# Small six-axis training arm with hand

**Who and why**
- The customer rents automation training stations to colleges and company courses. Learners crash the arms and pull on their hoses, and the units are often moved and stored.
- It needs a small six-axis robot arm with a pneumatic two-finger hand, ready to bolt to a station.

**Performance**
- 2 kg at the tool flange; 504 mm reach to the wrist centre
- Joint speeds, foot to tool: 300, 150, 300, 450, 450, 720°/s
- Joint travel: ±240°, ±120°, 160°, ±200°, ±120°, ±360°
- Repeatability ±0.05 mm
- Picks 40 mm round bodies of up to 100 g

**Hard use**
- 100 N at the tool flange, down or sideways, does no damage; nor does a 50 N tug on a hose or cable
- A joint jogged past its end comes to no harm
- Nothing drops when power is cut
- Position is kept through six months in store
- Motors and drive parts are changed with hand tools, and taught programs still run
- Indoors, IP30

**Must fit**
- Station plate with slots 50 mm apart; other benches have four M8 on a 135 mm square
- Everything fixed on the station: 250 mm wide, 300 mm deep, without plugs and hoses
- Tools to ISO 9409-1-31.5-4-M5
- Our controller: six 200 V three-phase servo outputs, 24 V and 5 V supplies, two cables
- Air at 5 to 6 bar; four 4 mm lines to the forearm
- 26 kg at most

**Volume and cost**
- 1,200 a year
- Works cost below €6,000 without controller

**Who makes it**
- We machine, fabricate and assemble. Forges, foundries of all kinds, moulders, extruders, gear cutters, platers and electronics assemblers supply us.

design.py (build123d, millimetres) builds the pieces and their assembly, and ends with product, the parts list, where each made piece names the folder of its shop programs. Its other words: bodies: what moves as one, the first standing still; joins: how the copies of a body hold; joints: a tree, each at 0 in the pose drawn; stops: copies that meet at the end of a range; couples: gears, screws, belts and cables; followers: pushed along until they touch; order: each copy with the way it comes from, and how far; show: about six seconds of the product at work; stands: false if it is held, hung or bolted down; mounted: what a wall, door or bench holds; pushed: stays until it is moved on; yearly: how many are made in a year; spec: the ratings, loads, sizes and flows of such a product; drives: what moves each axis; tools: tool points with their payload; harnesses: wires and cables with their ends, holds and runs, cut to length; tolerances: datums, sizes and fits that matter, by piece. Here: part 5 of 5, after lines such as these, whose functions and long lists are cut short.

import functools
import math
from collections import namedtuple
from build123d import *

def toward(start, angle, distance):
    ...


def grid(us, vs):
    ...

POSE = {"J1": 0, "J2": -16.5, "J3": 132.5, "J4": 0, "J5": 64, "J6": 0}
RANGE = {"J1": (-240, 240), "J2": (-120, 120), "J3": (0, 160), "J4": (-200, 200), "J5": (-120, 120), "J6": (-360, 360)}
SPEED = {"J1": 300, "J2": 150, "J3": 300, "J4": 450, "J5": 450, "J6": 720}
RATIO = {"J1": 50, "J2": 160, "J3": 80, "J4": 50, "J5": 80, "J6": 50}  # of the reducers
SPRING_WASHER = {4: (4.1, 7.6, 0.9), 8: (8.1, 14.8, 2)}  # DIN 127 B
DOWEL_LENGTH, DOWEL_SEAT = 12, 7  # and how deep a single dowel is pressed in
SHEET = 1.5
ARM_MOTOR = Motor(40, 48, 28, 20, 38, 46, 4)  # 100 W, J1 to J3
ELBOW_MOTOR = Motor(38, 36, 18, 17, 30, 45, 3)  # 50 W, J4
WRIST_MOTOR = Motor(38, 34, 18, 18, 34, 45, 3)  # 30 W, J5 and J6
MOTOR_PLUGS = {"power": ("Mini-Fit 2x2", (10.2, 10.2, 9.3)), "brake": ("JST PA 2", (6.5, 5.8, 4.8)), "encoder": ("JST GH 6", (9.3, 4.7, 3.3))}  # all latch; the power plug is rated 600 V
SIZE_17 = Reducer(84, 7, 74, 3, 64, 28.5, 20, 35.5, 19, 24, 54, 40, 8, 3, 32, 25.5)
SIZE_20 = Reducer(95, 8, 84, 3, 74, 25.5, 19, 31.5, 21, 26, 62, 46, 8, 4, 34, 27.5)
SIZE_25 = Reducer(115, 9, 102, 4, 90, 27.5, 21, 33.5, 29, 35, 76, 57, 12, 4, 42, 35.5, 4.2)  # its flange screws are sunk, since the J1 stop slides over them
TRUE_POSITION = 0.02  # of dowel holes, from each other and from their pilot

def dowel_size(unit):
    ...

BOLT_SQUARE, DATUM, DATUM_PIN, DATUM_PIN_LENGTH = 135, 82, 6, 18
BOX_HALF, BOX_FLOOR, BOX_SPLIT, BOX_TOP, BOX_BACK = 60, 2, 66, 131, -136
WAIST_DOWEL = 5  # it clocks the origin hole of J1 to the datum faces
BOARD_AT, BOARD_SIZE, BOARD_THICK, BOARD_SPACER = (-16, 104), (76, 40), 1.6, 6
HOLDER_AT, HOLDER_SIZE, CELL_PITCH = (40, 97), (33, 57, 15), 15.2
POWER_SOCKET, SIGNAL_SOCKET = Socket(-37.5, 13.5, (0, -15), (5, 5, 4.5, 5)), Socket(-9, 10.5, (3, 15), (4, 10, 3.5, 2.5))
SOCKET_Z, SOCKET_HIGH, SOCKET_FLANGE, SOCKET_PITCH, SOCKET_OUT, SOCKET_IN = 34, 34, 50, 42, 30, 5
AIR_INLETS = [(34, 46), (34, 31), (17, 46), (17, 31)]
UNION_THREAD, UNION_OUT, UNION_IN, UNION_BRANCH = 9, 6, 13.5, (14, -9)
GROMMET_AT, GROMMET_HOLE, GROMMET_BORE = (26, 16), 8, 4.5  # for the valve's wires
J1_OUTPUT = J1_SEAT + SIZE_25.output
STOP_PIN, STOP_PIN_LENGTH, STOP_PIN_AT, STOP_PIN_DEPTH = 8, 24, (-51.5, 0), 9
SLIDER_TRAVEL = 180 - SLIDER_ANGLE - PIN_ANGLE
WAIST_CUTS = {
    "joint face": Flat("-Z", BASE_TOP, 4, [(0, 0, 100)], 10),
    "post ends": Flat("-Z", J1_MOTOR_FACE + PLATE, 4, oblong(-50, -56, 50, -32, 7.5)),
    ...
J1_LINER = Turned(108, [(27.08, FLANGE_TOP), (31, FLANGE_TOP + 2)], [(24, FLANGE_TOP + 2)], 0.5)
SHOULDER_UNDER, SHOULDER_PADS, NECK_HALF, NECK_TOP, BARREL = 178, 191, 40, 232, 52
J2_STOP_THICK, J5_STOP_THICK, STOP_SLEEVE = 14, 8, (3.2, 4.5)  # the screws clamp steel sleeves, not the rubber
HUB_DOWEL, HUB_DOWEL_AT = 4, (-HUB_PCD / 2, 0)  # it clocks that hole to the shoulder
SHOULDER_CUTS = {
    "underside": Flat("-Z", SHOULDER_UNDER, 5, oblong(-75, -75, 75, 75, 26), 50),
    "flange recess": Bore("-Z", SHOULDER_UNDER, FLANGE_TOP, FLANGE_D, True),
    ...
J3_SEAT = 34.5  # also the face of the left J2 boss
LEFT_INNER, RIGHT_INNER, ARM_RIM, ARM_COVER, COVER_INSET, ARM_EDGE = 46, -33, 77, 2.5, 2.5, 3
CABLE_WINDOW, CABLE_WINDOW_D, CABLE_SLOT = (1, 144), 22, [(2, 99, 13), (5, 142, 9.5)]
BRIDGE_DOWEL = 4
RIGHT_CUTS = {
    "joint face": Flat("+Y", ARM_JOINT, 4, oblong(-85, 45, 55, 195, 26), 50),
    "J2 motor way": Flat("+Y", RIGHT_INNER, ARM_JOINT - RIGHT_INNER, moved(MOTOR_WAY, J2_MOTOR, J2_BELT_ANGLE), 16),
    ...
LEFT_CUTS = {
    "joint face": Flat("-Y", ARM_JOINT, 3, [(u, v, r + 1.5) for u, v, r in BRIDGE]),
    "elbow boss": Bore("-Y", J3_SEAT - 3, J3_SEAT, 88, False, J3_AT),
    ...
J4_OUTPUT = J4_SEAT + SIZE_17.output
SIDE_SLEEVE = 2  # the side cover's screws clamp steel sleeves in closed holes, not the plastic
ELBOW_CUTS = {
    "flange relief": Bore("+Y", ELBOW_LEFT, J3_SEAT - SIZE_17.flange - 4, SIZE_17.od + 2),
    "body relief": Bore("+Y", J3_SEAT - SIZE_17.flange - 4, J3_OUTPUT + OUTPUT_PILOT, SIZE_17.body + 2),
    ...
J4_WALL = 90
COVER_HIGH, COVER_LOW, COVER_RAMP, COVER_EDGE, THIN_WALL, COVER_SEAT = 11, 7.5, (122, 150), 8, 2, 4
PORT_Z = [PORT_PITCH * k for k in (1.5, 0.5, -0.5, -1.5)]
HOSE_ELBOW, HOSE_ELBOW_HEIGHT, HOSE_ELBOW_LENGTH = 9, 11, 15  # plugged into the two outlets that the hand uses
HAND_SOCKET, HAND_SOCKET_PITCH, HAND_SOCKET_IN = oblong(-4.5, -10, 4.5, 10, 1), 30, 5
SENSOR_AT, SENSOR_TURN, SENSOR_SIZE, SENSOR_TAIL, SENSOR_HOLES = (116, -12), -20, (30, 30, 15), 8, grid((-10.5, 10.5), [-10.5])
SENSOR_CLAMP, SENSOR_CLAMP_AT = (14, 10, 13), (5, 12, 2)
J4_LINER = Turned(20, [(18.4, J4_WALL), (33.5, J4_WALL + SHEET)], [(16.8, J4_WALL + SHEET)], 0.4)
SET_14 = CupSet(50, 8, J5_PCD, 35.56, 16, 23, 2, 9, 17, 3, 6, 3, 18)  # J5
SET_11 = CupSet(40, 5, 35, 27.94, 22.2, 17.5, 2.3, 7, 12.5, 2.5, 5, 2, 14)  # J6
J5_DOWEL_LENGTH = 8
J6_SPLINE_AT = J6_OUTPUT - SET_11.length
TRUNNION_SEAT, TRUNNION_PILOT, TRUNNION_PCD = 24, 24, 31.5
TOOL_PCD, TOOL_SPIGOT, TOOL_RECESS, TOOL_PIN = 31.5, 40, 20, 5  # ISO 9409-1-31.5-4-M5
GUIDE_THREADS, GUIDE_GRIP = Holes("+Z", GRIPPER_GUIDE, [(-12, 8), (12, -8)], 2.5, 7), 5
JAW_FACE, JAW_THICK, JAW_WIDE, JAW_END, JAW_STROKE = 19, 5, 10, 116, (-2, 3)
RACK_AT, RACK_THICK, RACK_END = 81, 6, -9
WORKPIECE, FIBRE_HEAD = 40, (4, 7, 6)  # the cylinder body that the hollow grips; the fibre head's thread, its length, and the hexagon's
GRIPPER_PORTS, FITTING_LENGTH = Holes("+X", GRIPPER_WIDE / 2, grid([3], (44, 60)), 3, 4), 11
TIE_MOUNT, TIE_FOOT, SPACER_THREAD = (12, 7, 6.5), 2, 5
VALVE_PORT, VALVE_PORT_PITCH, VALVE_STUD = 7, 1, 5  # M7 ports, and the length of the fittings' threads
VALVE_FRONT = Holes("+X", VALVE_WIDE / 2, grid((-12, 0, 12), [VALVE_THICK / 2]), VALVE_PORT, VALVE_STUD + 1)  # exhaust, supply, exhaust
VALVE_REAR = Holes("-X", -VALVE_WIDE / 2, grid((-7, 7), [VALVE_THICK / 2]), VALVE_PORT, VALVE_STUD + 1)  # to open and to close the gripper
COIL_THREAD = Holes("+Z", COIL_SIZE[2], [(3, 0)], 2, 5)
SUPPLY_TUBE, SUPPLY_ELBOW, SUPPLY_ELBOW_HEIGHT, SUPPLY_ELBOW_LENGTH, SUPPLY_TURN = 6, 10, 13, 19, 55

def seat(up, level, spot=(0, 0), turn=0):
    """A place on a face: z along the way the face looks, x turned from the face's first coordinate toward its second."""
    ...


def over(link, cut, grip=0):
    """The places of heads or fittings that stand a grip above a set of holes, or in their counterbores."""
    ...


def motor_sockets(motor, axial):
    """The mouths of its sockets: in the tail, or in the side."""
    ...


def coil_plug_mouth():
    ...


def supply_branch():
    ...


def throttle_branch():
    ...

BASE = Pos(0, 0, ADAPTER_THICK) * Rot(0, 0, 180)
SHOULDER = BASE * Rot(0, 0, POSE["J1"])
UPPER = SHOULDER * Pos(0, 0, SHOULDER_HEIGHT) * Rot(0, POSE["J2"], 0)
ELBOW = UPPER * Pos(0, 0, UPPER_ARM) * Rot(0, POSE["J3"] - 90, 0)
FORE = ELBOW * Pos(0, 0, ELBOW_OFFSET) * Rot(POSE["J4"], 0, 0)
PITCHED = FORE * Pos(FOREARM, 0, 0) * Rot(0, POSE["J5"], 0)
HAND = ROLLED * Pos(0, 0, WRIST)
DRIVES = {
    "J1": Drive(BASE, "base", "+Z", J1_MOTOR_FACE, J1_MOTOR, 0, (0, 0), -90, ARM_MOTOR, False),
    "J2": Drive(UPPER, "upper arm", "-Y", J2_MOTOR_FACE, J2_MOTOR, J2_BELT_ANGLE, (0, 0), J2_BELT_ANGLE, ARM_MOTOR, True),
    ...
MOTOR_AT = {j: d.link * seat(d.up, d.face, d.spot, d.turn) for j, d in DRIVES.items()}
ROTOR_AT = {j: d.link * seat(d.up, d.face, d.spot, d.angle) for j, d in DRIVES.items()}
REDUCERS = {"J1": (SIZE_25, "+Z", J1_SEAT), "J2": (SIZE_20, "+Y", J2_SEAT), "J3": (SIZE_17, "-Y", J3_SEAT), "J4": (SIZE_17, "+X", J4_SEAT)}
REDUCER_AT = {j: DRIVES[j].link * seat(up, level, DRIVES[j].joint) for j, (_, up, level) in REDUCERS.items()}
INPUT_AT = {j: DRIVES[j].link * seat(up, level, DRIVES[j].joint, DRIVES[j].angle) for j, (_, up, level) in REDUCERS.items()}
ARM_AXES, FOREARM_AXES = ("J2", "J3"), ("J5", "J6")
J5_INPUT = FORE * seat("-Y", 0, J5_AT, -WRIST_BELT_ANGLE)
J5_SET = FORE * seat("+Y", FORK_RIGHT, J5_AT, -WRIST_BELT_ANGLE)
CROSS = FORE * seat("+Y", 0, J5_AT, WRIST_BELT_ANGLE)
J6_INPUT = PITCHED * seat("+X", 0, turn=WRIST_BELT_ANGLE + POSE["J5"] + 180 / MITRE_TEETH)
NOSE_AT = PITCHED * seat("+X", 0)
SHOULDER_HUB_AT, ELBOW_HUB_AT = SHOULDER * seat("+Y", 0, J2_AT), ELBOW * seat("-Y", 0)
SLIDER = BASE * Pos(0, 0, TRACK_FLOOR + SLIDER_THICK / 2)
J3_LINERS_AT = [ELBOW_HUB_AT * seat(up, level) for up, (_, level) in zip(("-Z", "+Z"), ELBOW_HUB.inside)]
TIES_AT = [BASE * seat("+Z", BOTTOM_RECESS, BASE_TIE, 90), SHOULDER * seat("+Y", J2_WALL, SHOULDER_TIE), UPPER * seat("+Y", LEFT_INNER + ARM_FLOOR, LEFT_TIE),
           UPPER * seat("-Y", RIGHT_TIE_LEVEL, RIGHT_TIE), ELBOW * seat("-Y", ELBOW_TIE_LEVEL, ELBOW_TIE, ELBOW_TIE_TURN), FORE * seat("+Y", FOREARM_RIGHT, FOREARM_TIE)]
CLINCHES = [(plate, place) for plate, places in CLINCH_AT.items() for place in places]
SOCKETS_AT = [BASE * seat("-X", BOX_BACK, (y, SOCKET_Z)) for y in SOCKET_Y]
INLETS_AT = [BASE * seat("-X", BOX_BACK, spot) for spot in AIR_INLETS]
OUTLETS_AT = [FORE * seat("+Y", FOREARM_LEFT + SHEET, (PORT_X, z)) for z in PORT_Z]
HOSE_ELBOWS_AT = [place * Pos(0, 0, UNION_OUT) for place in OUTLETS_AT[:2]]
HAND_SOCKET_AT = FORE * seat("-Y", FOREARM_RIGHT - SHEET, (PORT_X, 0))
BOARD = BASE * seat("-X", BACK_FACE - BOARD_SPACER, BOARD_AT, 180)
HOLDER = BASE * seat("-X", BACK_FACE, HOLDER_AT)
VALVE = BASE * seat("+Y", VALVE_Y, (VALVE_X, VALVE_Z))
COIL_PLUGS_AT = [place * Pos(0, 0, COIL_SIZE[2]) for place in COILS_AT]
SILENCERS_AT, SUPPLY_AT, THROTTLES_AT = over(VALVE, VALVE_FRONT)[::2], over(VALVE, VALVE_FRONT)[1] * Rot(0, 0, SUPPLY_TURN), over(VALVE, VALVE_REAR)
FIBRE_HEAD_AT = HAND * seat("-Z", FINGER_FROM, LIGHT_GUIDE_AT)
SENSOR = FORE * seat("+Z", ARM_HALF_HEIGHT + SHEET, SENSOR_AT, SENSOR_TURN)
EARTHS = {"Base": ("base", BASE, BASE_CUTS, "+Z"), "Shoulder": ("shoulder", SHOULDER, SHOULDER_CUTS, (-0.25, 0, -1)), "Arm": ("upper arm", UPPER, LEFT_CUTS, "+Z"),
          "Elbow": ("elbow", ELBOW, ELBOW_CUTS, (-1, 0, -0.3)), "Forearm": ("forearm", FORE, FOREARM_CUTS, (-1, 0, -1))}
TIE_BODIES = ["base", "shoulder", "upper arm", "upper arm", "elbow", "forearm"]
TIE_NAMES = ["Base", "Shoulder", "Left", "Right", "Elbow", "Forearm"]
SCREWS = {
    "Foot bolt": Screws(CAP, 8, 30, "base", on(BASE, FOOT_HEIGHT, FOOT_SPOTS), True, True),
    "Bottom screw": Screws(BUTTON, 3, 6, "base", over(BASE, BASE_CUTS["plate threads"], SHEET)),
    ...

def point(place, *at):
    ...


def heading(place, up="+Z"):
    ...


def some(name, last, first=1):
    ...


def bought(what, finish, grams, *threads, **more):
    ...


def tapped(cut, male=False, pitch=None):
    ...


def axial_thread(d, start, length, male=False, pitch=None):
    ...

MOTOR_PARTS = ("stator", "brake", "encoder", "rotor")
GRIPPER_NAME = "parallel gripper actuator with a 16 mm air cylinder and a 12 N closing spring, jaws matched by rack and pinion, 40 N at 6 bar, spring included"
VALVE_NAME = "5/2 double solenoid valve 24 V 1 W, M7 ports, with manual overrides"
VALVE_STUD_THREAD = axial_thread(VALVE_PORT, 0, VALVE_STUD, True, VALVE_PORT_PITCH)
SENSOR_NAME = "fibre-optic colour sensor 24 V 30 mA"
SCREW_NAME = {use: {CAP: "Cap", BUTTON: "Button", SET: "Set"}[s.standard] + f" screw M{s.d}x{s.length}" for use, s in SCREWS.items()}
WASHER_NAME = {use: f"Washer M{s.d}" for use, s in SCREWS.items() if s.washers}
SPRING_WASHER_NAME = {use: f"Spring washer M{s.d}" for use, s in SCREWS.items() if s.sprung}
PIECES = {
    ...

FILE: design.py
    "Grommet": bought("rubber grommet, 4.5 mm bore, for an 8 mm hole in 1.5 mm sheet", "black rubber", 0.4, material="rubber CR"),
    "Tie mount": bought("screw-down saddle for cable ties, M3, nylon", "white plastic", 0.4, material="PA6"),
    "Board spacer": bought(f"brass spacer bolt M3, {BOARD_SPACER} long, with a {SPACER_THREAD} mm stud", "brass", 1.4,
                           axial_thread(3, 0, SPACER_THREAD, True), axial_thread(3, BOARD_SPACER, SPACER_THREAD)),
    "Cell holder": bought("holder for two AA cells side by side, each with its own two leads", "black plastic", 10),
    "Backup cell": bought("primary cell ER6, AA size, lithium thionyl chloride, 3.6 V 2 Ah", "#6a4a8c plastic", 16),
    "Valve": bought(VALVE_NAME, "aluminium", 34, *[tapped(ports, pitch=VALVE_PORT_PITCH) for ports in (VALVE_FRONT, VALVE_REAR)]),
    "Valve cap": bought(VALVE_NAME, "#e4e6e8 plastic", 4),
    "Valve coil": bought(VALVE_NAME, "black plastic", 13, tapped(COIL_THREAD)),
    "Coil plug": bought("plug socket for a valve's coil, 2 ways, with a moulded-on lead", "black plastic", 2),
    "Silencer": bought("sintered bronze silencer M7", "brass", 4, VALVE_STUD_THREAD),
    "Supply elbow": bought(f"swivelling push-in elbow M7 for {SUPPLY_TUBE} mm tube", "black plastic", 7, VALVE_STUD_THREAD),
    "Flow control": bought("one-way flow control fitting M7, with a swivelling push-in outlet for 4 mm tube", "black plastic", 9, VALVE_STUD_THREAD),
    "Light sensor": bought(SENSOR_NAME, "#c3c9cf plastic", 18),
    "Light guide clamp": bought(SENSOR_NAME, "black plastic", 2),
    "Fibre head": bought("reflex fibre head M4 with a 3 mm sleeve", "nickel", 3, axial_thread(FIBRE_HEAD[0], 0, FIBRE_HEAD[1], True)),
    "Gripper body": bought(GRIPPER_NAME, "aluminium", 90, tapped(GRIPPER_PORTS), tapped(GUIDE_THREADS)),
    "Gripper guide": bought(GRIPPER_NAME, "blackened steel", 70),
    **{f"{side} jaw": bought(GRIPPER_NAME, "steel", 20) for side in ("Left", "Right")},
    "Gripper fitting": bought("push-in fitting M3 for 4 mm tube", "nickel", 2, axial_thread(3, 0, 3, True)),
    "Clinch nut": {"bought": "CLINCH M3"},
    **{name: bought(f"steel spacer sleeve {STOP_SLEEVE[0]} x {STOP_SLEEVE[1]} x {length}", "zinc steel", grams)
       for name, length, grams in (("J2 stop sleeve", J2_STOP_THICK, 0.5), ("J5 stop sleeve", J5_STOP_THICK, 0.5), ("Cover sleeve", SIDE_SLEEVE, 0.12))},
    **{f"Spring washer M{d}": bought("spring lock washer M{}, DIN 127 B, {} x {} x {}".format(d, *SPRING_WASHER[d]), "zinc steel", grams) for d, grams in ((4, 0.2), (8, 1.8))},
    "Datum pin": {"bought": f"ISO2338 {DATUM_PIN}x{DATUM_PIN_LENGTH}"},
    "Bridge dowel": {"bought": f"ISO2338 {BRIDGE_DOWEL}x{DOWEL_LENGTH}"},
    "Tool pin": {"bought": f"ISO2338 {TOOL_PIN}x{DOWEL_LENGTH}"},
    "Waist dowel": {"bought": f"ISO2338 {WAIST_DOWEL}x{DOWEL_LENGTH}"},
    "Hub dowel": {"bought": f"ISO2338 {HUB_DOWEL}x{DOWEL_LENGTH}"},
    "J1 stop pin": bought(f"hardened dowel pin ISO 8734 {STOP_PIN} x {STOP_PIN_LENGTH}", "steel", 9.4),
    **{f"{j} dowel": {"bought": f"ISO2338 {dowel_size(REDUCERS[j][0])}x{DOWEL_LENGTH}"} for j in ARM_AXES},
    "J5 dowel": {"bought": f"ISO2338 {SET_14.dowel}x{J5_DOWEL_LENGTH}"},
    "J6 dowel": {"bought": f"ISO2338 {SET_11.dowel}x{DOWEL_LENGTH}"},
    **{SCREW_NAME[use]: {"bought": f"{s.standard} M{s.d}x{s.length}"} for use, s in SCREWS.items()},
    **{name: {"bought": f"ISO7089 M{SCREWS[use].d}"} for use, name in WASHER_NAME.items()},
}


def numbered(names):
    """The copies that each use takes of its size of screw or washer."""
    taken, copies_of = dict.fromkeys(names.values(), 0), {}
    for use, name in names.items():
        copies_of[use] = some(name, taken[name] + len(SCREWS[use].places), taken[name] + 1)
        taken[name] += len(SCREWS[use].places)
    return copies_of


SCREW_COPIES = numbered(SCREW_NAME)
STACK = [numbered(WASHER_NAME), numbered(SPRING_WASHER_NAME), SCREW_COPIES]
CLINCH_JOINS = [[nut, plate, "press"] for nut, (plate, _) in zip(some("Clinch nut", len(CLINCHES)), CLINCHES)]

# Each axis' copies: motor (stator, brake, encoder, rotor), its plate and pulley, belt, driven pulley, and the reducer's fixed part, output and input
Train = namedtuple("Train", "motor plate pulley belt driven fixed output input")
TRAIN = {j: Train([f"{motor} motor {part}-{k}" for part in MOTOR_PARTS], *rest,
                  *[f"{j} {part}-1" for part in (("reducer housing", "reducer output", "reducer input") if j in REDUCERS else ("circular spline", "flexspline", "wave generator"))])
         for j, motor, k, *rest in (("J1", "Waist", 1, "J1 motor plate-1", "Motor pulley-1", "J1 belt-1", "J1 pulley-1"),
                                    ("J2", "Arm", 1, "Arm motor plate-1", "Motor pulley-2", "J2 belt-1", "J2 pulley-1"),
                                    ("J3", "Arm", 2, "Arm motor plate-2", "Motor pulley-3", "J3 belt-1", "Elbow pulley-1"),
                                    ("J4", "Elbow", 1, "J4 motor plate-1", "Motor pulley-4", "J4 belt-1", "Elbow pulley-2"),
                                    ("J5", "Wrist", 1, "Wrist motor plate-1", "Small motor pulley-1", "J5 belt-1", "J5 input shaft-1"),
                                    ("J6", "Wrist", 2, "Wrist motor plate-2", "J6 motor pulley-1", "J6 belt-1", "Cross shaft-1"))}

VALVE_UNIT = ["Valve-1", *some("Valve cap", 2), *some("Valve coil", 2)]
MOTOR_KEYS = dict(zip(DRIVES, some("Motor key", len(DRIVES))))

BODIES = {
    "base": ["Adapter plate-1", "Base housing-1", "Bottom plate-1", "Waist housing-1", "Connector box-1", "Battery cover-1", "Battery board-1", "Valve bracket-1",
             *VALVE_UNIT, *some("Coil plug", 2), *some("Silencer", 2), "Supply elbow-1", *some("Flow control", 2),
             "Grommet-1", "Cell holder-1", TRAIN["J1"].fixed, "Power socket-1", "Machine socket-1", *some("Air inlet", 4), *some("Union nut", 4),
             *some("Board spacer", 4), *some("Backup cell", 2), *some("Datum pin", 3), "J1 stop pin-1", "Waist dowel-1"],
    "stop slider": [*some("J1 stop shoe", 2), "J1 stop buffer-1"],
    "shoulder": ["Shoulder-1", "Waist flange-1", "J1 liner-1", "Shoulder hub-1", TRAIN["J1"].output, TRAIN["J2"].output, *some("J2 stop pad", 2), *some("J2 stop sleeve", 2),
                 "Hub dowel-1", *some("J2 dowel", 2)],
    "upper arm": ["Upper arm right-1", "Upper arm left-1", "Arm cover right-1", "Arm cover left-1", TRAIN["J2"].fixed, TRAIN["J3"].fixed, *some("Bridge dowel", 2),
                  "J2 wave washer-1", "J3 wave washer-1", "J3 stop pad-1"],
    "elbow": ["Elbow-1", "Elbow hub-1", "Elbow back cover-1", "Elbow side cover-1", TRAIN["J3"].output, TRAIN["J4"].fixed, *some("J3 dowel", 2), *some("J3 liner", 2), *some("Cover sleeve", 3)],
    "forearm": ["Forearm-1", "J4 liner-1", "Union plate-1", "Socket plate-1", "Sensor bracket-1", "J5 input cap-1", "Bearing retainer-1", "J5 stop pad-1", "J5 stop sleeve-1", "Hand socket-1",
                "Light sensor-1", "Light guide clamp-1", TRAIN["J4"].output, TRAIN["J5"].fixed, *some("Forearm cover", 2), *some("Air outlet", 4), *some("Outlet nut", 4), *some("Hose elbow", 2), "J5 spacer-1"],
    "wrist": ["Wrist housing-1", "Trunnion-1", "Thrust ring-1", "Nose plate-1", "Flange seal-1", TRAIN["J5"].output, TRAIN["J6"].fixed, *some("J5 dowel", 2)],
    "flange": ["Tool flange-1", "Clamp disc-1", "Tool pin-1", "Hand adapter-1", "Gripper body-1", "Gripper guide-1", TRAIN["J6"].output, *some("Gripper fitting", 2), *some("J6 dowel", 2)],
    "left jaw": ["Left jaw-1", "Left finger-1", "Fibre head-1"],
    "right jaw": ["Right jaw-1", "Right finger-1"],
    **{f"{j} rotor": [train.motor[3], train.pulley, MOTOR_KEYS[j]] for j, train in TRAIN.items()},
    **{f"{j} input": [train.input, train.driven] for j, train in TRAIN.items() if j in REDUCERS},
    "J5 input": [TRAIN["J5"].input, TRAIN["J5"].driven, "J5 key-1"],
    "J6 input": [TRAIN["J6"].input, "J6 input shaft-1", "Mitre gear-2"],
    "cross shaft": ["Cross shaft-1", "Mitre gear-1"],
}
# A bearing, its number, and what carries its inner and its outer ring, and how. All are sealed on both sides, which keeps the grease off the belts.
# No bearing is tight on both rings, and those with a tight ring have C3 clearance. The far bearings of J2 and J3 float against wave washers.
# The wrist stands between the J5 spacer and the bearing retainer; both rings of the J6 bearing are clamped by their faces.
TIGHT, BONDED, FREE = "press", "glue", None
BEARINGS = [("J2", 1, ("Shoulder hub-1", TIGHT), ("Upper arm left-1", FREE)), ("Support", 1, ("Elbow hub-1", TIGHT), ("Upper arm right-1", FREE)),
            ("Support", 2, ("Trunnion-1", FREE), ("Bearing retainer-1", TIGHT)), ("J5", 1, (TRAIN["J5"].fixed, BONDED), ("Wrist housing-1", TIGHT)),
            ("J6", 1, ("Tool flange-1", FREE), ("Nose plate-1", FREE)), ("Input", 1, ("J5 input shaft-1", TIGHT), ("J5 input cap-1", BONDED)),
            *[("Input", k, ("Cross shaft-1", TIGHT), ("Trunnion-1", BONDED)) for k in (2, 3)], ("Input", 4, ("J6 input shaft-1", TIGHT), ("Wrist housing-1", BONDED)),
            ("J5 tip", 1, ("J5 input shaft-1", FREE), ("Wrist housing-1", TIGHT)), ("J6 tip", 1, ("J6 input shaft-1", FREE), ("Clamp disc-1", TIGHT))]


def rings(name, k=1):
    return [f"{name} bearing inner ring-{k}", f"{name} bearing outer ring-{k}"]


BEARING_SEATS = [[ring_copy, *carrier] for name, k, *carriers in BEARINGS for ring_copy, carrier in zip(rings(name, k), carriers)]
for body, members in BODIES.items():
    members += [copy for copy, carrier, _ in BEARING_SEATS + CLINCH_JOINS if carrier in members]
    members += [copy for j, train in TRAIN.items() if DRIVES[j].body == body for copy in (*train.motor[:3], train.plate, train.belt)]
    members += [mount for mount, carrier in zip(some("Tie mount", len(TIES_AT)), TIE_BODIES) if carrier == body]
    members += [copy for use, s in SCREWS.items() if s.body == body for names in STACK for copy in names.get(use, [])]


# ---------------------------------------------------------------- joints and drives
def hinge(name, carrier, moves, place, up="+Z"):
    travel = {"range": [end - POSE[name] for end in RANGE[name]]} if name in RANGE else {}
    return {"name": name, "type": "hinge", "on": carrier, "moves": moves, "at": point(place), "axis": heading(place, up), **travel}

JOINTS = [
    hinge("J1", "base", "shoulder", SHOULDER * Pos(0, 0, J1_OUTPUT)),
    hinge("J2", "shoulder", "upper arm", UPPER, "+Y"),
    hinge("J3", "upper arm", "elbow", ELBOW, "+Y"),
    hinge("J4", "elbow", "forearm", FORE * Pos(J4_OUTPUT, 0, 0), "+X"),
    hinge("J5", "forearm", "wrist", PITCHED, "+Y"),
    hinge("J6", "wrist", "flange", HAND),
    {**hinge("stop slider", "base", "stop slider", SLIDER), "range": [round(way * SLIDER_TRAVEL, 1) for way in (-1, 1)]},
    *[hinge(f"{j} input", DRIVES[j].body, f"{j} input", INPUT_AT[j]) for j in REDUCERS],
    hinge("J5 input", "forearm", "J5 input", J5_SET),
    hinge("J6 input", "wrist", "J6 input", J6_INPUT * Pos(0, 0, J6_SPLINE_AT)),
    hinge("cross shaft", "wrist", "cross shaft", CROSS * Pos(0, 0, TRUNNION_SEAT)),
    *[hinge(f"{j} rotor", drive.body, f"{j} rotor", ROTOR_AT[j]) for j, drive in DRIVES.items()],
    {"name": "grip", "type": "slide", "on": "flange", "moves": "left jaw", "at": point(HAND, 0, 0, RACK_AT), "axis": heading(HAND, "+X"), "range": list(JAW_STROKE)},
    {"name": "right jaw", "type": "slide", "on": "flange", "moves": "right jaw", "at": point(HAND, 0, 0, RACK_AT), "axis": heading(HAND, "-X"), "range": list(JAW_STROKE)},
]
# A wave generator turns against its flexspline; J2's reducer turns by its housing, and J3's looks against the joint's axis
COUPLES = [
    *[{"follows": f"{j} input", "drive": j, "ratio": RATIO[j] if j in ARM_AXES else -RATIO[j], "between": [train.input, train.output], "unit": True} for j, train in TRAIN.items()],
    {"follows": "cross shaft", "drive": "J6 input", "ratio": -1, "between": some("Mitre gear", 2)},  # J5 rolls one mitre gear on the other, and the controller takes that out
    *[{"follows": f"{j} rotor", "drive": "cross shaft" if j == "J6" else f"{j} input", "between": [train.pulley, train.driven], "belt": train.belt} for j, train in TRAIN.items()],
    {"follows": "right jaw", "drive": "grip", "ratio": 1, "between": ["Right jaw-1", "Left jaw-1"], "unit": True},
]
# Rated and peak N m: motor x gearing x 0.7, or the reducer's rating where that is less.
# Stretched out with 2 kg and the hand, J2 holds 42 and takes 100 to reach its speed in 0.15 s; J3 holds 17 and takes 37 in 0.2 s.
# J4's reducer runs lightly loaded, so its drag of 0.1 comes off the 0.24 at its input first, and 0.85 of the rest arrives.
# The top speeds are those of short moves, on the motors' intermittent rating.
TORQUE = {"J1": (22, 66), "J2": (52, 120), "J3": (22, 43), "J4": (6, 25), "J5": (5.3, 15.9), "J6": (3.2, 8.3)}


# ---------------------------------------------------------------- order of assembly
def put(names, place, up="+Z", travel=60):
    return {"put": [names] if isinstance(names, str) else names, "from": heading(place, up), "travel": travel}


def steer(names, place, *moves):
    """A step of several straight moves, each in the place's own frame, from the seat outward."""
    return {"put": [names] if isinstance(names, str) else names, "path": [[c * Vector(move).length for c in heading(place, move)] for move in moves]}


def fasten(use, travel=None):
    place = SCREWS[use].places[0]
    return [put(names[use], place, travel=travel or SCREWS[use].length + 10) for names in STACK if use in names]


def fasten_from_side(use, aside):
    """Screws under an overhang come in sideways, and then go down."""
    kind = SCREWS[use]
    return [steer(copy, Location(), (0, 0, kind.length + 1), tuple(Vector(place.position.X, place.position.Y).normalized() * aside))
            for names in STACK for copy, place in zip(names.get(use, []), kind.places)]


def group(name, first, *steps):
    return {"group": name, "steps": [{"put": [first] if isinstance(first, str) else first}, *steps]}


def motor_group(j):
    train, place = TRAIN[j], MOTOR_AT[j]
    return group(f"{j} motor", train.motor, put(train.plate, place), *fasten(f"{j} motor screw"), put(MOTOR_KEYS[j], ROTOR_AT[j], "-X"),
                 put(train.pulley, place), *fasten(f"{j} set screw"))


def reducer_group(j):
    train = TRAIN[j]
    return group(f"{j} reducer", [train.fixed, train.output, train.input], put(train.driven, REDUCER_AT[j], "-Z"), *fasten(f"{j} pulley screw"))


def fit_reducer(j):
    return [put(f"@{j} reducer", REDUCER_AT[j], travel=130), *fasten(f"{j} flange screw")]


def fit_belt(j):
    return [{"put": [TRAIN[j].belt], "in_place": "wound"}, *fasten(f"{j} plate screw")]  # the endless belt is slipped over its pulleys while the motor is slack


def clinch(plate):
    return [put(f"Clinch nut-{k + 1}", place, travel=20) for k, (carrier, place) in enumerate(CLINCHES) if carrier == plate]


def fit_tie(name):
    k = TIE_NAMES.index(name)
    return [put(f"Tie mount-{k + 1}", TIES_AT[k], travel=20), *fasten(f"{name} tie screw")]


ORDER = [
    {"put": ["Adapter plate-1"]},
    put(some("Datum pin", 3), BASE),
    *[motor_group(j) for j in DRIVES],
    *[reducer_group(j) for j in REDUCERS],
    group("bottom", "Bottom plate-1", *clinch("Bottom plate-1"), *fit_tie("Base")),
    group("foot", "Base housing-1", put("@bottom", BASE, "-Z"), *fasten("Bottom screw")),
    put("@foot", BASE), *fasten_from_side("Foot bolt", 60),
    group("stop slider", "J1 stop buffer-1", put(some("J1 stop shoe", 2), BASE)),
    group("waist", "Waist housing-1", put("J1 stop pin-1", BASE), *fit_reducer("J1"), put("@J1 motor", BASE, "-Z"), *fit_belt("J1"),
          put("@stop slider", BASE), put("Waist flange-1", SHOULDER), *fasten("J1 output screw"), put("J1 liner-1", SHOULDER, travel=90)),
    put("Waist dowel-1", BASE), steer("@waist", BASE, (0, 0, 6), (0, 12, 0), (0, 0, 140)), *fasten("Waist screw"),
    group("shoulder", "Shoulder-1", put(some("J2 dowel", 2), SHOULDER, "-Y")),
    group("elbow", "Elbow-1", put(some("J3 dowel", 2), ELBOW, "+Y")),
    put("@shoulder", SHOULDER), *fasten_from_side("Shoulder screw", 80),
    group("right arm", "Upper arm right-1", *fit_reducer("J2"), put("@J2 motor", UPPER, "-Y", 130), *fit_belt("J2"),
          put("J3 wave washer-1", UPPER, "+Y"), put("J3 stop pad-1", UPPER, "+Y", 90), put(some("Bridge dowel", 2), UPPER, "+Y"), *fit_tie("Right")),
    put("@right arm", UPPER, "-Y", 120), *fasten("J2 output screw", 80), *fit_tie("Shoulder"), *fasten("Shoulder earth screw", 60),
    group("shoulder hub", "Shoulder hub-1", put(rings("J2"), SHOULDER_HUB_AT)),
    group("elbow hub", "Elbow hub-1", put(rings("Support"), ELBOW_HUB_AT), *[put(f"J3 liner-{k + 1}", place) for k, place in enumerate(J3_LINERS_AT)]),
    put("Hub dowel-1", SHOULDER_HUB_AT), put("@shoulder hub", SHOULDER_HUB_AT), *fasten("Shoulder hub screw"),
    put(some("J2 stop pad", 2), SHOULDER_HUB_AT), put(some("J2 stop sleeve", 2), SHOULDER_HUB_AT), *fasten("J2 stop screw"),
    group("left arm", "Upper arm left-1", put("J2 wave washer-1", UPPER, "-Y"), *fit_reducer("J3"), put("@J3 motor", UPPER, "+Y", 130), *fit_belt("J3"), *fit_tie("Left"),
          put("@elbow", ELBOW_HUB_AT, travel=100), *fasten("J3 output screw", 60), put("@elbow hub", ELBOW_HUB_AT), *fasten("Elbow hub screw"),
          steer("Tie mount-5", ELBOW, (0, -10, 0), (0, 0, 25), (0, -70, 0)), *fasten("Elbow tie screw", 50)),
    put("@left arm", UPPER, "+Y", 120), *fasten("Bridge screw"),
    *fit_reducer("J4"), put("@J4 motor", ELBOW, "-Y"), *fit_belt("J4"),
    put("Forearm-1", FORE, "+X"), *fasten("J4 output screw"), steer("J4 liner-1", FORE, (75, 0, 0), (0, 70, 0)), *fasten("J4 liner screw"),
    put("J5 stop pad-1", FORE, "+X", 100), put("J5 stop sleeve-1", FORE, "+X", 100), *fasten("J5 stop screw"),
    group("J6 input", "J6 input shaft-1", put(rings("Input", 4), J6_INPUT, "-Z"), put("Mitre gear-2", J6_INPUT, "-Z"), *fasten("J6 gear screw"),
          put(TRAIN["J6"].input, J6_INPUT), *fasten("J6 generator screw")),
    group("clamp disc", "Clamp disc-1", put(rings("J6 tip"), NOSE_AT)),
    group("nose", "Nose plate-1", put("Flange seal-1", NOSE_AT), put("Tool flange-1", NOSE_AT), put(rings("J6"), NOSE_AT, "-Z"), put(some("J6 dowel", 2), NOSE_AT, "-Z"),
          put("@clamp disc", NOSE_AT, "-Z"), put(TRAIN["J6"].output, NOSE_AT, "-Z"), *fasten("J6 output screw", 40)),
    group("wrist", "Wrist housing-1", put("@J6 input", NOSE_AT), put(TRAIN["J6"].fixed, NOSE_AT), *fasten("J6 spline screw", 50), put("Thrust ring-1", NOSE_AT),
          put("@nose", NOSE_AT), *fasten("Nose screw"), put(rings("J5 tip"), PITCHED, "-Y"), put(some("J5 dowel", 2), PITCHED, "-Y"),
          put(TRAIN["J5"].output, PITCHED, "-Y"), *fasten("J5 output screw", 30),
          put(rings("J5"), PITCHED, "-Y"), put(TRAIN["J5"].fixed, PITCHED, "-Y"), put("J5 spacer-1", PITCHED, "-Y"), *fasten("Grease screw")),
    put("@wrist", FORE, "+X", 100),
    group("J5 input", "J5 input shaft-1", put("J5 key-1", J5_INPUT, "-X"), put("J5 input cap-1", J5_SET), put(rings("Input", 1), J5_SET),
          put(TRAIN["J5"].input, J5_SET), *fasten("J5 generator screw")),
    put("@J5 input", J5_INPUT), *fasten("J5 spline screw"),
    group("trunnion", "Cross shaft-1", *[put(names, CROSS, "-Z") for names in (rings("Input", 3), "Trunnion-1", rings("Input", 2), "Mitre gear-1")], *fasten("Cross gear screw")),
    group("retainer", "Bearing retainer-1", put(rings("Support", 2), CROSS, "-Z")),
    put("@trunnion", CROSS), *fasten("Trunnion screw", 30), put("@retainer", CROSS), *fasten("Retainer screw"),
    put("@J5 motor", FORE, "-Y", 100), *fit_belt("J5"), put("@J6 motor", FORE, "+Y", 100), *fit_belt("J6"),
    group("outlets", "Union plate-1", put(some("Air outlet", 4), FORE, "-Y"), put(some("Outlet nut", 4), FORE, "+Y")),
    put("@outlets", FORE, "+Y"), *fasten("Union plate screw"),
    group("hand socket", "Socket plate-1", *clinch("Socket plate-1"), put("Hand socket-1", FORE, "-Y"), *fasten("Hand socket screw"), *fit_tie("Forearm")),
    put(some("Board spacer", 4), BOARD), put("Battery board-1", BOARD), *fasten("Board screw"),
    put("Cell holder-1", HOLDER), *fasten("Holder screw"), put(some("Backup cell", 2), HOLDER),
    *[step for name in ("Arm", "Elbow", "Forearm", "Base") for step in fasten(f"{name} earth screw", 40)],
    put("@hand socket", FORE, "-Y"), *fasten("Socket plate screw"),
    group("connector box", "Connector box-1", put(["Power socket-1", "Machine socket-1"], BASE, "+X"), *fasten("Socket screw"),
          put(some("Air inlet", 4), BASE, "+X"), put(some("Union nut", 4), BASE, "-X"), put("Grommet-1", BASE, "-X")),
    put("@connector box", BASE, "-X"), *fasten("Left box screw"), *fasten("Right box screw"),
    put("Arm cover right-1", UPPER, "-Y"), *fasten("Right cover screw"), put("Arm cover left-1", UPPER, "+Y"), *fasten("Left cover screw"),
    put("Elbow side cover-1", ELBOW, "-Y"), put(some("Cover sleeve", 2), ELBOW, travel=10), *fasten("Side cover screw"), put("Cover sleeve-3", ELBOW, "-Z", 10), *fasten("Lower cover screw"),
    put("Elbow back cover-1", ELBOW, "-X"), *fasten("Back cover screw"),
    put("Forearm cover-1", FORE, "+Y"), *fasten("Left forearm screw"), put("Forearm cover-2", FORE, "-Y"), *fasten("Right forearm screw"), put(some("Hose elbow", 2), FORE, "+Y"),
    put("Sensor bracket-1", FORE), *fasten("Sensor bracket screw"), put(["Light sensor-1", "Light guide clamp-1"], FORE), *fasten("Sensor screw"),
    put("Tool pin-1", HAND), put("Hand adapter-1", HAND), *fasten("Hand screw", 60),
    group("gripper", ["Gripper body-1", "Gripper guide-1", "Left jaw-1", "Right jaw-1"], *fasten("Guide screw", 30), put(["Left finger-1", "Right finger-1"], HAND),
          *fasten("Left finger screw"), *fasten("Right finger screw"), *fasten("Left insert screw"), *fasten("Right insert screw"),
          put(some("Gripper fitting", 2), HAND, "+X"), put("Fibre head-1", FIBRE_HEAD_AT)),
    put("@gripper", HAND), *fasten("Gripper screw"),
    group("valve", VALVE_UNIT, put(some("Silencer", 2), VALVE, "+X"), put("Supply elbow-1", VALVE, "+X"), put("Flow control-1", VALVE, "-X"), put("Flow control-2", VALVE, "-X"),
          *[step for k, place in enumerate(COIL_PLUGS_AT) for step in (put(f"Coil plug-{k + 1}", place), *fasten(f"Coil plug screw {k + 1}"))]),
    put("Valve bracket-1", BASE, "+Y"), *fasten("Valve bracket screw"), put("@valve", VALVE), *fasten("Valve screw"),
    put("Battery cover-1", BASE, "-X"), *fasten("Left hood screw"), *fasten("Right hood screw"),
]


# ---------------------------------------------------------------- wiring and air but for the hand's lines
# Rails, all but the backup from the controller, which has their fuses, in its own cabinet:
#   motor phases, 200 V three-phase from one servo amplifier an axis, CN1: J1 to J3 0.8 A (2.4 A peak), J4 0.6 A (1.8 A peak), J5 and J6 0.4 A (1.2 A peak);
#     each motor has its own 600 V cable, whose earthed screen parts the phases from all that is 24 V or less
#   brakes, 24 V from one brake output an axis, CN2: 0.26 A each; they close without current, and the controller's stop button cuts amplifiers and brakes
#   encoders, 5 V 0.5 A in all, and one RS-485 pair an axis to its amplifier: CN2, battery board J2 and J1; the twisted pair, supply and backup share a screen,
#     whose drain wire goes through the board and its four brass spacers to the base
#   encoder backup, 3.6 V 0.4 mA from two lithium cells, each behind its own diode and both behind 100 ohms: battery board J3 and J1
#   hand, 24 V 0.1 A: outputs GR1 and GR2 by battery board J4 to the valve's coils, input HC1 by the hand socket from the colour sensor;
#     free for the user are outputs GR3 and GR4, by battery board J5 on J6, and inputs HC2 to HC4 on the hand socket
#   earth: CN1 to each motor, to its own shell on a bare land of the connector box, and to the base's screw; from there to a screw on each link up to the forearm, 0.07 ohm in all
def encoder_nets(j):
    return ["P5", "LG", f"MR{j[1]}", f"MRR{j[1]}", "BAT", "SHIELD"]


ENCODER_SUPPLY = ("P5", "LG", "BAT")
ENCODER_PINS = [net for j in DRIVES for net in encoder_nets(j)]
CONTROL_PINS = ["P5", "LG", *[net for j in DRIVES for net in encoder_nets(j)[2:4]], "P24", "GR1", "GR2", "BAT"]
CELL_PINS, VALVE_PINS = ["CELL1", "LG", "CELL2", "LG"], ["P24", "GR1", "P24", "GR2"]
SPARE_OUTPUT_PINS, SPARE_VALVE_PINS = ["GR3", "GR4"], ["P24", "GR3", "P24", "GR4"]  # for a second valve, on air lines 3 and 4
HAND_PINS = {"H24": 9, "H0": 10, "HC1": 1}  # B3, B4 and A1 of the hand socket
SPARE_INPUT_PINS = {"HC2": 2, "HC3": 3, "HC4": 4}  # A2 to A4
POWER_WIRES, BRAKE_WIRES = [("U", "red"), ("V", "white"), ("W", "black"), ("PE", "green-yellow")], [("BK", "yellow"), ("BKG", "blue")]
HAND_CORES = {**HAND_PINS, **SPARE_INPUT_PINS, "SHIELD": 12}
SIGNAL_PINS = [*CONTROL_PINS, *SPARE_OUTPUT_PINS, *HAND_CORES, *[net + j[1] for j in DRIVES for net, _ in BRAKE_WIRES]]  # of CN2
CORE_COLOURS = ["red", "black", "blue", "white", "orange", "grey", "violet"]
HOSE = {"kind": "PU hose, 2.5 mm bore", "d": 4}


def end(copy, by, place, **more):
    return {"on": copy, "by": by, "at": point(place), "out": heading(place), "row": heading(place, "+X"), **more}


def contacts(copy, place, columns, rows, across, along):
    """The back of a panel socket."""
    spots = grid([across * (k - (columns - 1) / 2) for k in range(columns)], [along * (k - (rows - 1) / 2) for k in range(rows)])
    return end(copy, "solder", place, pins={str(k + 1): point(place, *spot, 0) for k, spot in enumerate(spots)})


def tie(name, bundle, after):
    k = TIE_NAMES.index(name)
    return {"tie": f"Tie mount-{k + 1}", "at": point(TIES_AT[k], 0, 0, TIE_MOUNT[2] + bundle / 2), "along": heading(TIES_AT[k], "+Y"), "after": after}


def breakout(body, link, at, along):
    return {"at": point(link, *at), "along": heading(link, along), "body": body}


def back(place, depth):
    return place * Pos(0, 0, -depth) * Rot(180, 0, 0)


def motor_ends(j):
    return {f"{j} {name}": end(TRAIN[j].motor[2 if DRIVES[j].axial or name == "encoder" else 1], MOTOR_PLUGS[name][0], MOTOR_AT[j] * mouth, keyed="by the branch's length and its axis label")
            for name, mouth in motor_sockets(DRIVES[j].motor, DRIVES[j].axial).items()}


def earth_end(name):
    """A ring terminal for 1.5 mm2, which takes the wire that comes and the one that goes on."""
    _, link, cuts, out = EARTHS[name]
    land, = over(link, cuts["earth thread"])
    return {"on": SCREW_COPIES[f"{name} earth screw"][0], "by": "ring M4", "at": point(land), "out": heading(link, out), "row": heading(land)}


def signal_pin(net):
    return SIGNAL_PINS.index(net) + 1


def brake_wires(j):
    return [[net + j[1], f"CN2.{signal_pin(net + j[1])}", f"{j} brake.{k + 1}", f"AWG28 flex PTFE 600 V {colour}", 0.26] for k, (net, colour) in enumerate(BRAKE_WIRES)]


def motor_cables(axis, j):
    size, d, amps = {ARM_MOTOR: (0.14, 2.7, 0.8), ELBOW_MOTOR: (0.08, 2.4, 0.6), WRIST_MOTOR: (0.08, 2.4, 0.4)}[DRIVES[j].motor]
    return [{"kind": f"4x{size} screened PTFE robot cable, 600 V, torsion rated, its screen on PE", "d": d, "from": "CN1", "to": f"{j} power",
             "cores": [[net if net == "PE" else net + j[1], str(4 * axis + k + 1), str(k + 1), colour, amps * (net != "PE")] for k, (net, colour) in enumerate(POWER_WIRES)]},
            {"kind": "6x0.08 screened PTFE robot cable, torsion rated: a twisted pair, three supply cores and the drain wire", "d": 2.4, "from": "encoders", "to": f"{j} encoder",
             "cores": [[net, str(6 * axis + k + 1), str(k + 1), CORE_COLOURS[k], 0.08 if net in ENCODER_SUPPLY else 0.02] for k, net in enumerate(encoder_nets(j))]},
            {"kind": "2x0.08 twisted pair cable", "d": 1.6, "from": "CN2", "to": "control",
             "cores": [[net, str(signal_pin(net)), str(signal_pin(net)), colour, 0.02] for net, colour in zip(encoder_nets(j)[2:4], CORE_COLOURS[2:])]}]


def motor_runs(j, start, lengths, *through):
    return [[start, length, *through, f"{j} {name}"] for name, length in zip(MOTOR_PLUGS, lengths)]


WAIST_COIL = [(20, -8, 24), (48, 22, 32), (10, 54, 42), (-28, 32, 56), (-10, 4, 78)]  # a slack turn in the base takes up the twist of J1,
SHOULDER_LOOP = [(18, 60, -6), (12, 62, -32), (-18, 62, -22), (-20, 62, 14)]  # one in the left cheek that of J2,
ELBOW_COIL = [(-48, -1, 43), (-59, 13, 52), (-54, 27, 65), (-37, 27, 77), (-25, 13, 83), (-24, -8, 82), (-22, -21, 68), (-13, -18, 50), (3, -5, 47)]  # one round the axis in the elbow
FOREARM_COIL = [(110, 6, 0), (124, 10, -14), (122, -4, -29), (114, -24, -22)]  # and half a one in the forearm that of J4, at the 500 degrees a metre that its hoses bear
# The harness goes into the open base, and each link is threaded over its tail, so that coil, ties and earths are made while a hand reaches them.
# Its cables lie loose and greased in the liners of J1 and J4, and in a braid through the two hubs. Its plugs pass every bore, one after another.
IN_BASE, IN_SHOULDER, IN_ARM = (SCREW_COPIES[use][0] for use in ("Foot bolt", "Shoulder earth screw", "Base earth screw"))
ARM_ENDS = {"encoders": {"board": "Battery board-1", "ref": "J1"},
            "control": {"board": "Battery board-1", "ref": "J2"},
            "outputs": {"board": "Battery board-1", "ref": "J5"},
            **{f"{name} earth": earth_end(name) for name in EARTHS},
            **{name: plug for j in DRIVES for name, plug in motor_ends(j).items()},
            **{f"outlet {k + 1}": end(f"Air outlet-{k + 1}", "fitting", place * seat("+X", UNION_BRANCH[0], (0, UNION_BRANCH[1]))) for k, place in enumerate(OUTLETS_AT)}}
ARM_HARNESS = {
    "name": "Arm", "after": IN_BASE,
    "ends": {"CN1": contacts("Power socket-1", back(SOCKETS_AT[0], SOCKET_IN), *POWER_SOCKET.field),
             "CN2": contacts("Machine socket-1", back(SOCKETS_AT[1], SOCKET_IN), *SIGNAL_SOCKET.field),
             **{name: {**plug, "after": IN_SHOULDER if name == "Shoulder earth" else IN_ARM} for name, plug in ARM_ENDS.items()},
             "hand": end("Hand socket-1", "DF11 12", back(HAND_SOCKET_AT, HAND_SOCKET_IN) * Rot(0, 0, 90), keyed="by lying inside the forearm"),
             **{f"inlet {k + 1}": end(f"Air inlet-{k + 1}", "fitting", back(place, UNION_IN)) for k, place in enumerate(INLETS_AT)}},
    "holds": {"window": breakout("base", BASE, (-88, -10, 36), "+X"), "base": tie("Base", 15, IN_BASE), "shoulder": tie("Shoulder", 15, IN_SHOULDER), "left": tie("Left", 15, IN_ARM),
              "bridge": breakout("upper arm", UPPER, (CABLE_WINDOW[0], RIGHT_INNER + 3, CABLE_WINDOW[1]), "-Y"),
              "right": tie("Right", 13, IN_ARM), "elbow": tie("Elbow", 13, IN_ARM), "forearm": tie("Forearm", 12, "@hand socket")},
    "runs": [["CN1", 85, "window"], ["CN2", 43, "window"], ["encoders", 70, point(BASE, -110, -5, 50), "window"], ["control", 85, point(BASE, -114, -22, 56), "CN2"],
             ["outputs", 95, point(BASE, -130, -34, 90), point(BASE, -120, -26, 58), "CN2"],
             ["Base earth", 65, point(BASE, -110, -42, 48), "window"], ["window", 58, "base"], *motor_runs("J1", "window", (90, 90, 95)),
             *[[f"inlet {k + 1}", 135, point(BASE, -85, y + 4, z + 12), point(BASE, -58, y + 8, 30), "base"] for k, (y, z) in enumerate(AIR_INLETS)],
             ["base", 440, *[point(BASE, *at) for at in WAIST_COIL], point(BASE, 0, 0, J1_LINER.start), point(BASE, 0, 0, SHOULDER_PADS), "shoulder"],
             {"via": ["shoulder", 280, point(UPPER, 0, J3_SEAT, 0), *[point(UPPER, *at) for at in SHOULDER_LOOP], "left"], "cover": "braid"},
             *motor_runs("J2", "left", (55, 70, 65)),
             ["left", 170, point(UPPER, -3, 60, 105), point(UPPER, 4, 46, 134), point(UPPER, 3, 10, 143), "bridge"],
             *motor_runs("J3", "bridge", (80, 90, 80), point(UPPER, -17, -64, 133)),
             ["bridge", 50, "right"],
             ["shoulder", 50, "Shoulder earth"], ["left", 60, "Arm earth"], ["elbow", 95, point(ELBOW, -52, -14, 56), point(ELBOW, -50, -27, 76), "Elbow earth"], ["forearm", 42, "Forearm earth"],
             {"via": ["right", 160, point(ELBOW, 0, RIGHT_INNER, 0), "elbow"], "cover": "braid"},
             *motor_runs("J4", "elbow", (55, 50, 60)),
             ["elbow", 400, *[point(ELBOW, *at) for at in ELBOW_COIL], point(FORE, J4_LINER.start, 0, 0), point(FORE, J4_WALL, 0, 0), *[point(FORE, *at) for at in FOREARM_COIL], "forearm"],
             *motor_runs("J5", "forearm", (112, 108, 122), point(FORE, 119, -12, 25), point(FORE, 127, 14, 10)), *motor_runs("J6", "forearm", (45, 59, 52)),
             ["forearm", 90, point(FORE, 106, -26, 28), point(FORE, 96, -14, 18), "hand"],
             *[["forearm", 108 + 8 * k, point(FORE, 113, -16, 28), point(FORE, 130, 10, 20 + z / 3), f"outlet {k + 1}"] for k, z in enumerate(PORT_Z)]],
    "wires": [*[wire for j in DRIVES for wire in brake_wires(j)], ["PE", "CN1.25", "Base earth.1", "0.75 mm2 green-yellow"],
              *[["PE", f"{a} earth.1", f"{b} earth.1", "AWG20 flex green-yellow"] for a, b in zip(EARTHS, list(EARTHS)[1:])],
              *[[net, f"CN2.{k + 1}", f"control.{k + 1}", "AWG28 grey", 0.5 if net in ("P5", "LG") else 0.05] for k, net in enumerate(CONTROL_PINS) if not net.startswith("MR")],
              *[[net, f"CN2.{signal_pin(net)}", f"outputs.{k + 1}", "AWG28 grey", 0.05] for k, net in enumerate(SPARE_OUTPUT_PINS)]],
    "cables": [*[cable for axis, j in enumerate(DRIVES) for cable in motor_cables(axis, j)],
               {"kind": "7x0.08 screened PTFE robot cable, torsion rated: six cores and the drain wire", "d": 2.6, "from": "CN2", "to": "hand",
                "cores": [[net, str(signal_pin(net)), str(pin), colour, 0.03] for (net, pin), colour in zip(HAND_CORES.items(), CORE_COLOURS)]},
               *[{**HOSE, "from": f"inlet {k + 1}", "to": f"outlet {k + 1}"} for k in range(4)]],
}
CELL_HARNESS = {
    "name": "Cells", "after": "Backup cell-1",
    "ends": {"holder": end("Cell holder-1", "lead", HOLDER * seat("-X", -HOLDER_SIZE[0] / 2, (-26, 12)), pitch=2), "board": {"board": "Battery board-1", "ref": "J3"}},
    "runs": [["holder", 36, point(BASE, -126, 18, 116), "board"]],
    "wires": [[net, f"holder.{k + 1}", f"board.{k + 1}", f"AWG26 {CORE_COLOURS[k % 2]}", 0.001] for k, net in enumerate(CELL_PINS)],
}
VALVE_HARNESS = {
    "name": "Valve", "after": SCREW_COPIES["Valve screw"][0],
    "ends": {**{f"coil {k + 1}": end(f"Coil plug-{k + 1}", "lead", place * coil_plug_mouth(), pitch=1.5) for k, place in enumerate(COIL_PLUGS_AT)},
             "board": {"board": "Battery board-1", "ref": "J4", "fitted_in_place": True}},
    "holds": {"fork": breakout("base", BASE, (-120, 92, 18), (-1, -0.5, -0.2)),
              "grommet": {"by": "Grommet-1", "at": point(BASE, BOX_BACK + SHEET / 2, *GROMMET_AT), "along": heading(BASE, "+X")}},
    "runs": [{"via": ["coil 1", 62, "fork"], "cover": "grey sleeve"}, {"via": ["coil 2", 130, point(BASE, -88, 98, 90), point(BASE, -96, 96, 40), "fork"], "cover": "grey sleeve"},
             {"via": ["fork", 108, point(BASE, -160, 50, 16), "grommet"], "cover": "grey sleeve"},
             ["grommet", 135, point(BASE, -126, 44, 24), point(BASE, -128, 42, 62), point(BASE, -134, 16, 96), "board"]],
    "wires": [[net, f"board.{k + 1}", f"coil {k // 2 + 1}.{k % 2 + 1}", f"AWG24 {CORE_COLOURS[k % 2]}", 0.04] for k, net in enumerate(VALVE_PINS)],
}
VALVE_ARCH = [(-128, 100, 116), (-168, 66, 98), (-172, 42, 60)]
VALVE_HOSES = [{
    "name": f"Valve hose {k + 1}",
    "ends": {"valve": end(f"Flow control-{k + 1}", "fitting", place * throttle_branch() * Pos(0, 0, HOSE_ELBOW_LENGTH)),
             "inlet": end(f"Air inlet-{k + 1}", "fitting", INLETS_AT[k] * Pos(0, 0, UNION_OUT))},
    "runs": [["valve", 205, *[point(BASE, x, y, z - 13 * k) for x, y, z in VALVE_ARCH], "inlet"]],
    "cables": [{**HOSE, "colour": "blue", "from": "valve", "to": "inlet"}],
} for k, place in enumerate(THROTTLES_AT)]
SUPPLY_HOSE = {  # from the station's regulator, 5 to 6 bar
    "name": "Air supply",
    "ends": {"valve": end("Supply elbow-1", "fitting", SUPPLY_AT * supply_branch() * Pos(0, 0, SUPPLY_ELBOW_LENGTH)),
             "station": {"by": "open", "at": point(BASE, -19, 170, -4), "out": heading(BASE, (0, -1, 1))}},
    "runs": [["valve", 76, "station"]],
    "cables": [{"kind": "PU hose 6x4", "d": SUPPLY_TUBE, "colour": "blue", "from": "station", "to": "valve"}],
}
SENSOR_HARNESS = {
    "name": "Sensor",
    "ends": {"sensor": end("Light sensor-1", "mould", SENSOR * seat("-Y", -SENSOR_SIZE[1] / 2 - SENSOR_TAIL, (0, SENSOR_SIZE[2] / 2))),
             "plug": end("Hand socket-1", "DF11 12", HAND_SOCKET_AT * Pos(0, 0, COVER_LOW - SHEET) * Rot(0, 0, 90), keyed="by lying outside the forearm")},
    "runs": [["sensor", 130, point(FORE, 95, -88, 32), "plug"]],
    "cables": [{"kind": "3x0.14 grey cable", "colour": "grey", "d": 3, "from": "sensor", "to": "plug", "cores": [[net, str(HAND_PINS[net]), str(HAND_PINS[net]), CORE_COLOURS[k], 0.03] for k, net in enumerate(HAND_PINS)]}],
}
# The loop rises from the left of the forearm, arches over it, hangs down its right side and comes round the front of the gripper; its slack follows J5 and J6 over their whole ranges
HAND_LOOP = [(158, 15, 569), (185, -68, 540), (205, -117, 464), (227, -106, 373), (244, -35, 315)]
INTO_WRAP, OUT_OF_WRAP = point(BASE, 119, 91, 507), point(HAND, 68, 61, 76)  # hoses and fibre meet in line with the ends of the spiral wrap
HAND_HARNESS = {
    "name": "Hand",
    "ends": {**{f"outlet {k + 1}": end(f"Hose elbow-{k + 1}", "fitting", place * seat("+X", HOSE_ELBOW_LENGTH, (0, HOSE_ELBOW_HEIGHT))) for k, place in enumerate(HOSE_ELBOWS_AT)},
             **{f"gripper {k + 1}": end(f"Gripper fitting-{k + 1}", "fitting", place) for k, place in enumerate(over(HAND, GRIPPER_PORTS, FITTING_LENGTH))},
             "sensor": end("Light guide clamp-1", "fitting", SENSOR * Pos(SENSOR_CLAMP_AT) * seat("+Y", SENSOR_CLAMP[1] / 2, (0, SENSOR_CLAMP[2] / 2))),
             "finger": end("Fibre head-1", "fitting", FIBRE_HEAD_AT * Pos(0, 0, FIBRE_HEAD[2]))},  # the twin fibre is clamped in the sensor and potted in its head
    "holds": {"top": breakout("forearm", BASE, (124, 86, 520), (0.3, -0.3, 0.8)), "bottom": breakout("flange", HAND, (56, 59, 75), (1, 0.2, 0.1))},
    "runs": [["outlet 1", 92, INTO_WRAP, "top"], ["outlet 2", 94, INTO_WRAP, "top"], ["sensor", 190, point(BASE, 104, 55, 546), point(BASE, 103, 108, 494), INTO_WRAP, "top"],
             {"via": ["top", 570, *[point(BASE, *at) for at in HAND_LOOP], "bottom"], "cover": "blue spiral"},
             ["bottom", 108, OUT_OF_WRAP, "gripper 1"], ["bottom", 102, OUT_OF_WRAP, "gripper 2"], ["bottom", 184, OUT_OF_WRAP, point(HAND, 62, -14, 46), "finger"]],
    "cables": [*[{**HOSE, "colour": "blue", "from": f"outlet {k + 1}", "to": f"gripper {k + 1}"} for k in range(2)], {"kind": "black plastic fibre", "colour": "black", "d": 2.2, "from": "sensor", "to": "finger"}],
}

SHOW = [
    {"move": {"J1": 50, "J2": 46, "J3": -32, "J5": -14, "grip": JAW_STROKE[1]}, "seconds": 1.2},
    {"move": {"J2": 60, "J3": -32, "J5": -28}, "seconds": 0.6},
    {"move": {"grip": JAW_STROKE[0]}, "seconds": 0.3},
    {"move": {"J1": 0, "J2": 16, "J3": -42, "J4": 80, "J5": -30, "J6": -60}, "seconds": 1.4},
    {"move": {"J1": -70, "J2": 60, "J3": -32, "J4": 0, "J5": -28, "J6": 90}, "seconds": 1.5},
    {"move": {"grip": JAW_STROKE[1]}, "seconds": 0.3},
    {"move": {"J1": 0, "J2": 0, "J3": 0, "J5": 0, "J6": 0, "grip": 0}, "seconds": 1.2},
]


def true_places(pins):
    return [{"at": point(place), "d": pins.d, "position": TRUE_POSITION} for place in over(Location(), pins, -3)]


def dowelled(pilot, face, pins):
    """The close sizes of a link: the face that a reducer seats on is datum A, its pilot is B, and the pin holes are held to both."""
    middle = (pilot.level + pilot.floor) / 2
    return {"general": "ISO 2768-mK",
            "datums": [point(seat(pins.up, pins.level, toward(pilot.centre, 90, face))), point(seat(pilot.up, middle, toward(pilot.centre, 90, pilot.d / 2)))],
            "features": [{"at": point(seat(pilot.up, middle, pilot.centre)), "d": pilot.d, "size": "H7", "position": TRUE_POSITION}, *true_places(pins)]}


def pinned(pins):
    return {"general": "ISO 2768-mK", "features": true_places(pins)}


TOLERANCES = {"Waist housing": dowelled(WAIST_CUTS["reducer bore"], SIZE_25.pcd / 2, WAIST_CUTS["stop pin"]),
              "Shoulder": dowelled(SHOULDER_CUTS["output pilot"], SIZE_20.face_pcd / 2, SHOULDER_CUTS["output dowels"]),
              "Elbow": dowelled(ELBOW_CUTS["output pilot"], SIZE_17.face_pcd / 2, ELBOW_CUTS["output dowels"]),
              "Upper arm right": pinned(RIGHT_CUTS["dowels"]), "Upper arm left": pinned(LEFT_CUTS["dowels"]),
              "together": [["Clamp disc", "Tool flange"]]}  # their two dowel holes go through both, and the reamer is run through the pair

product = {
    "name": "Six-axis training robot arm",
    "yearly": 1200,
    "pieces": PIECES,
    "bodies": BODIES,
    "joins": [*[[pin, carrier, "press"] for j, carrier in (("J2", "Shoulder-1"), ("J3", "Elbow-1"), ("J5", "Wrist housing-1"), ("J6", "Tool flange-1")) for pin in some(f"{j} dowel", 2)],
              ["J1 stop pin-1", "Waist housing-1", "press"], ["Waist dowel-1", "Base housing-1", "press"], ["Hub dowel-1", "Shoulder-1", "press"],
              *[[liner, "Elbow hub-1", "press"] for liner in some("J3 liner", 2)], *[[f"Hose elbow-{k}", f"Air outlet-{k}", "press"] for k in (1, 2)],
              *[[key, TRAIN[j].motor[3], "press"] for j, key in MOTOR_KEYS.items()], ["J5 key-1", TRAIN["J5"].driven, "press"], ["J5 stop pad-1", "Forearm-1", "glue"],
              *[join for join in BEARING_SEATS if join[2]], *CLINCH_JOINS, ["J1 liner-1", "Waist flange-1", "press"], ["Flange seal-1", "Nose plate-1", "press"],
              ["Tool pin-1", "Tool flange-1", "press"], *[[pin, "Adapter plate-1", "press"] for pin in some("Datum pin", 3)],
              *[[pin, "Upper arm right-1", "press"] for pin in some("Bridge dowel", 2)], *[[cell, "Cell holder-1", "snap"] for cell in some("Backup cell", 2)]],
    "joints": JOINTS,
    "couples": COUPLES,
    "followers": [{"joint": "stop slider", "between": ["J1 stop shoe-1", "Waist flange-1"], "pushed": True}],
    "stops": [{"joint": "stop slider", "at": round(way * SLIDER_TRAVEL, 1), "between": [shoe, "J1 stop pin-1"]} for way, shoe in zip((1, -1), some("J1 stop shoe", 2))],
    "drives": [*[{"joint": j, "by": [train.motor[0], train.motor[3]], "rated": TORQUE[j][0], "peak": TORQUE[j][1], "speed": SPEED[j], "brake": True,
                  **({"with": "J5"} if j == "J6" else {})} for j, train in TRAIN.items()],
               {"joint": "grip", "by": ["Gripper body-1", "Left jaw-1"], "rated": 40, "peak": 40, "speed": 60}],
    "tools": [{"on": "Tool flange-1", "at": point(HAND), "payload_kg": 2}],
    "harnesses": [ARM_HARNESS, CELL_HARNESS, VALVE_HARNESS, SUPPLY_HOSE, *VALVE_HOSES, SENSOR_HARNESS, HAND_HARNESS],
    "order": ORDER,
    "tolerances": TOLERANCES,
    "show": SHOW,
    "stands": False,
    "mounted": ["Adapter plate-1"],  # by four M6 screws and slot nuts that belong to the station
    "spec": {"grams": 21200,
             "loads": [{"on": "Tool flange-1", "newtons": 100, "way": way, "at": point(HAND)} for way in ([0, 0, -1], [0, 1, 0])],  # payload and hand at 4 g
             "mates": [["Tool flange-1", f"PCD {TOOL_PCD}"], ["Base housing-1", f"holes {BOLT_SQUARE}"]]},
}
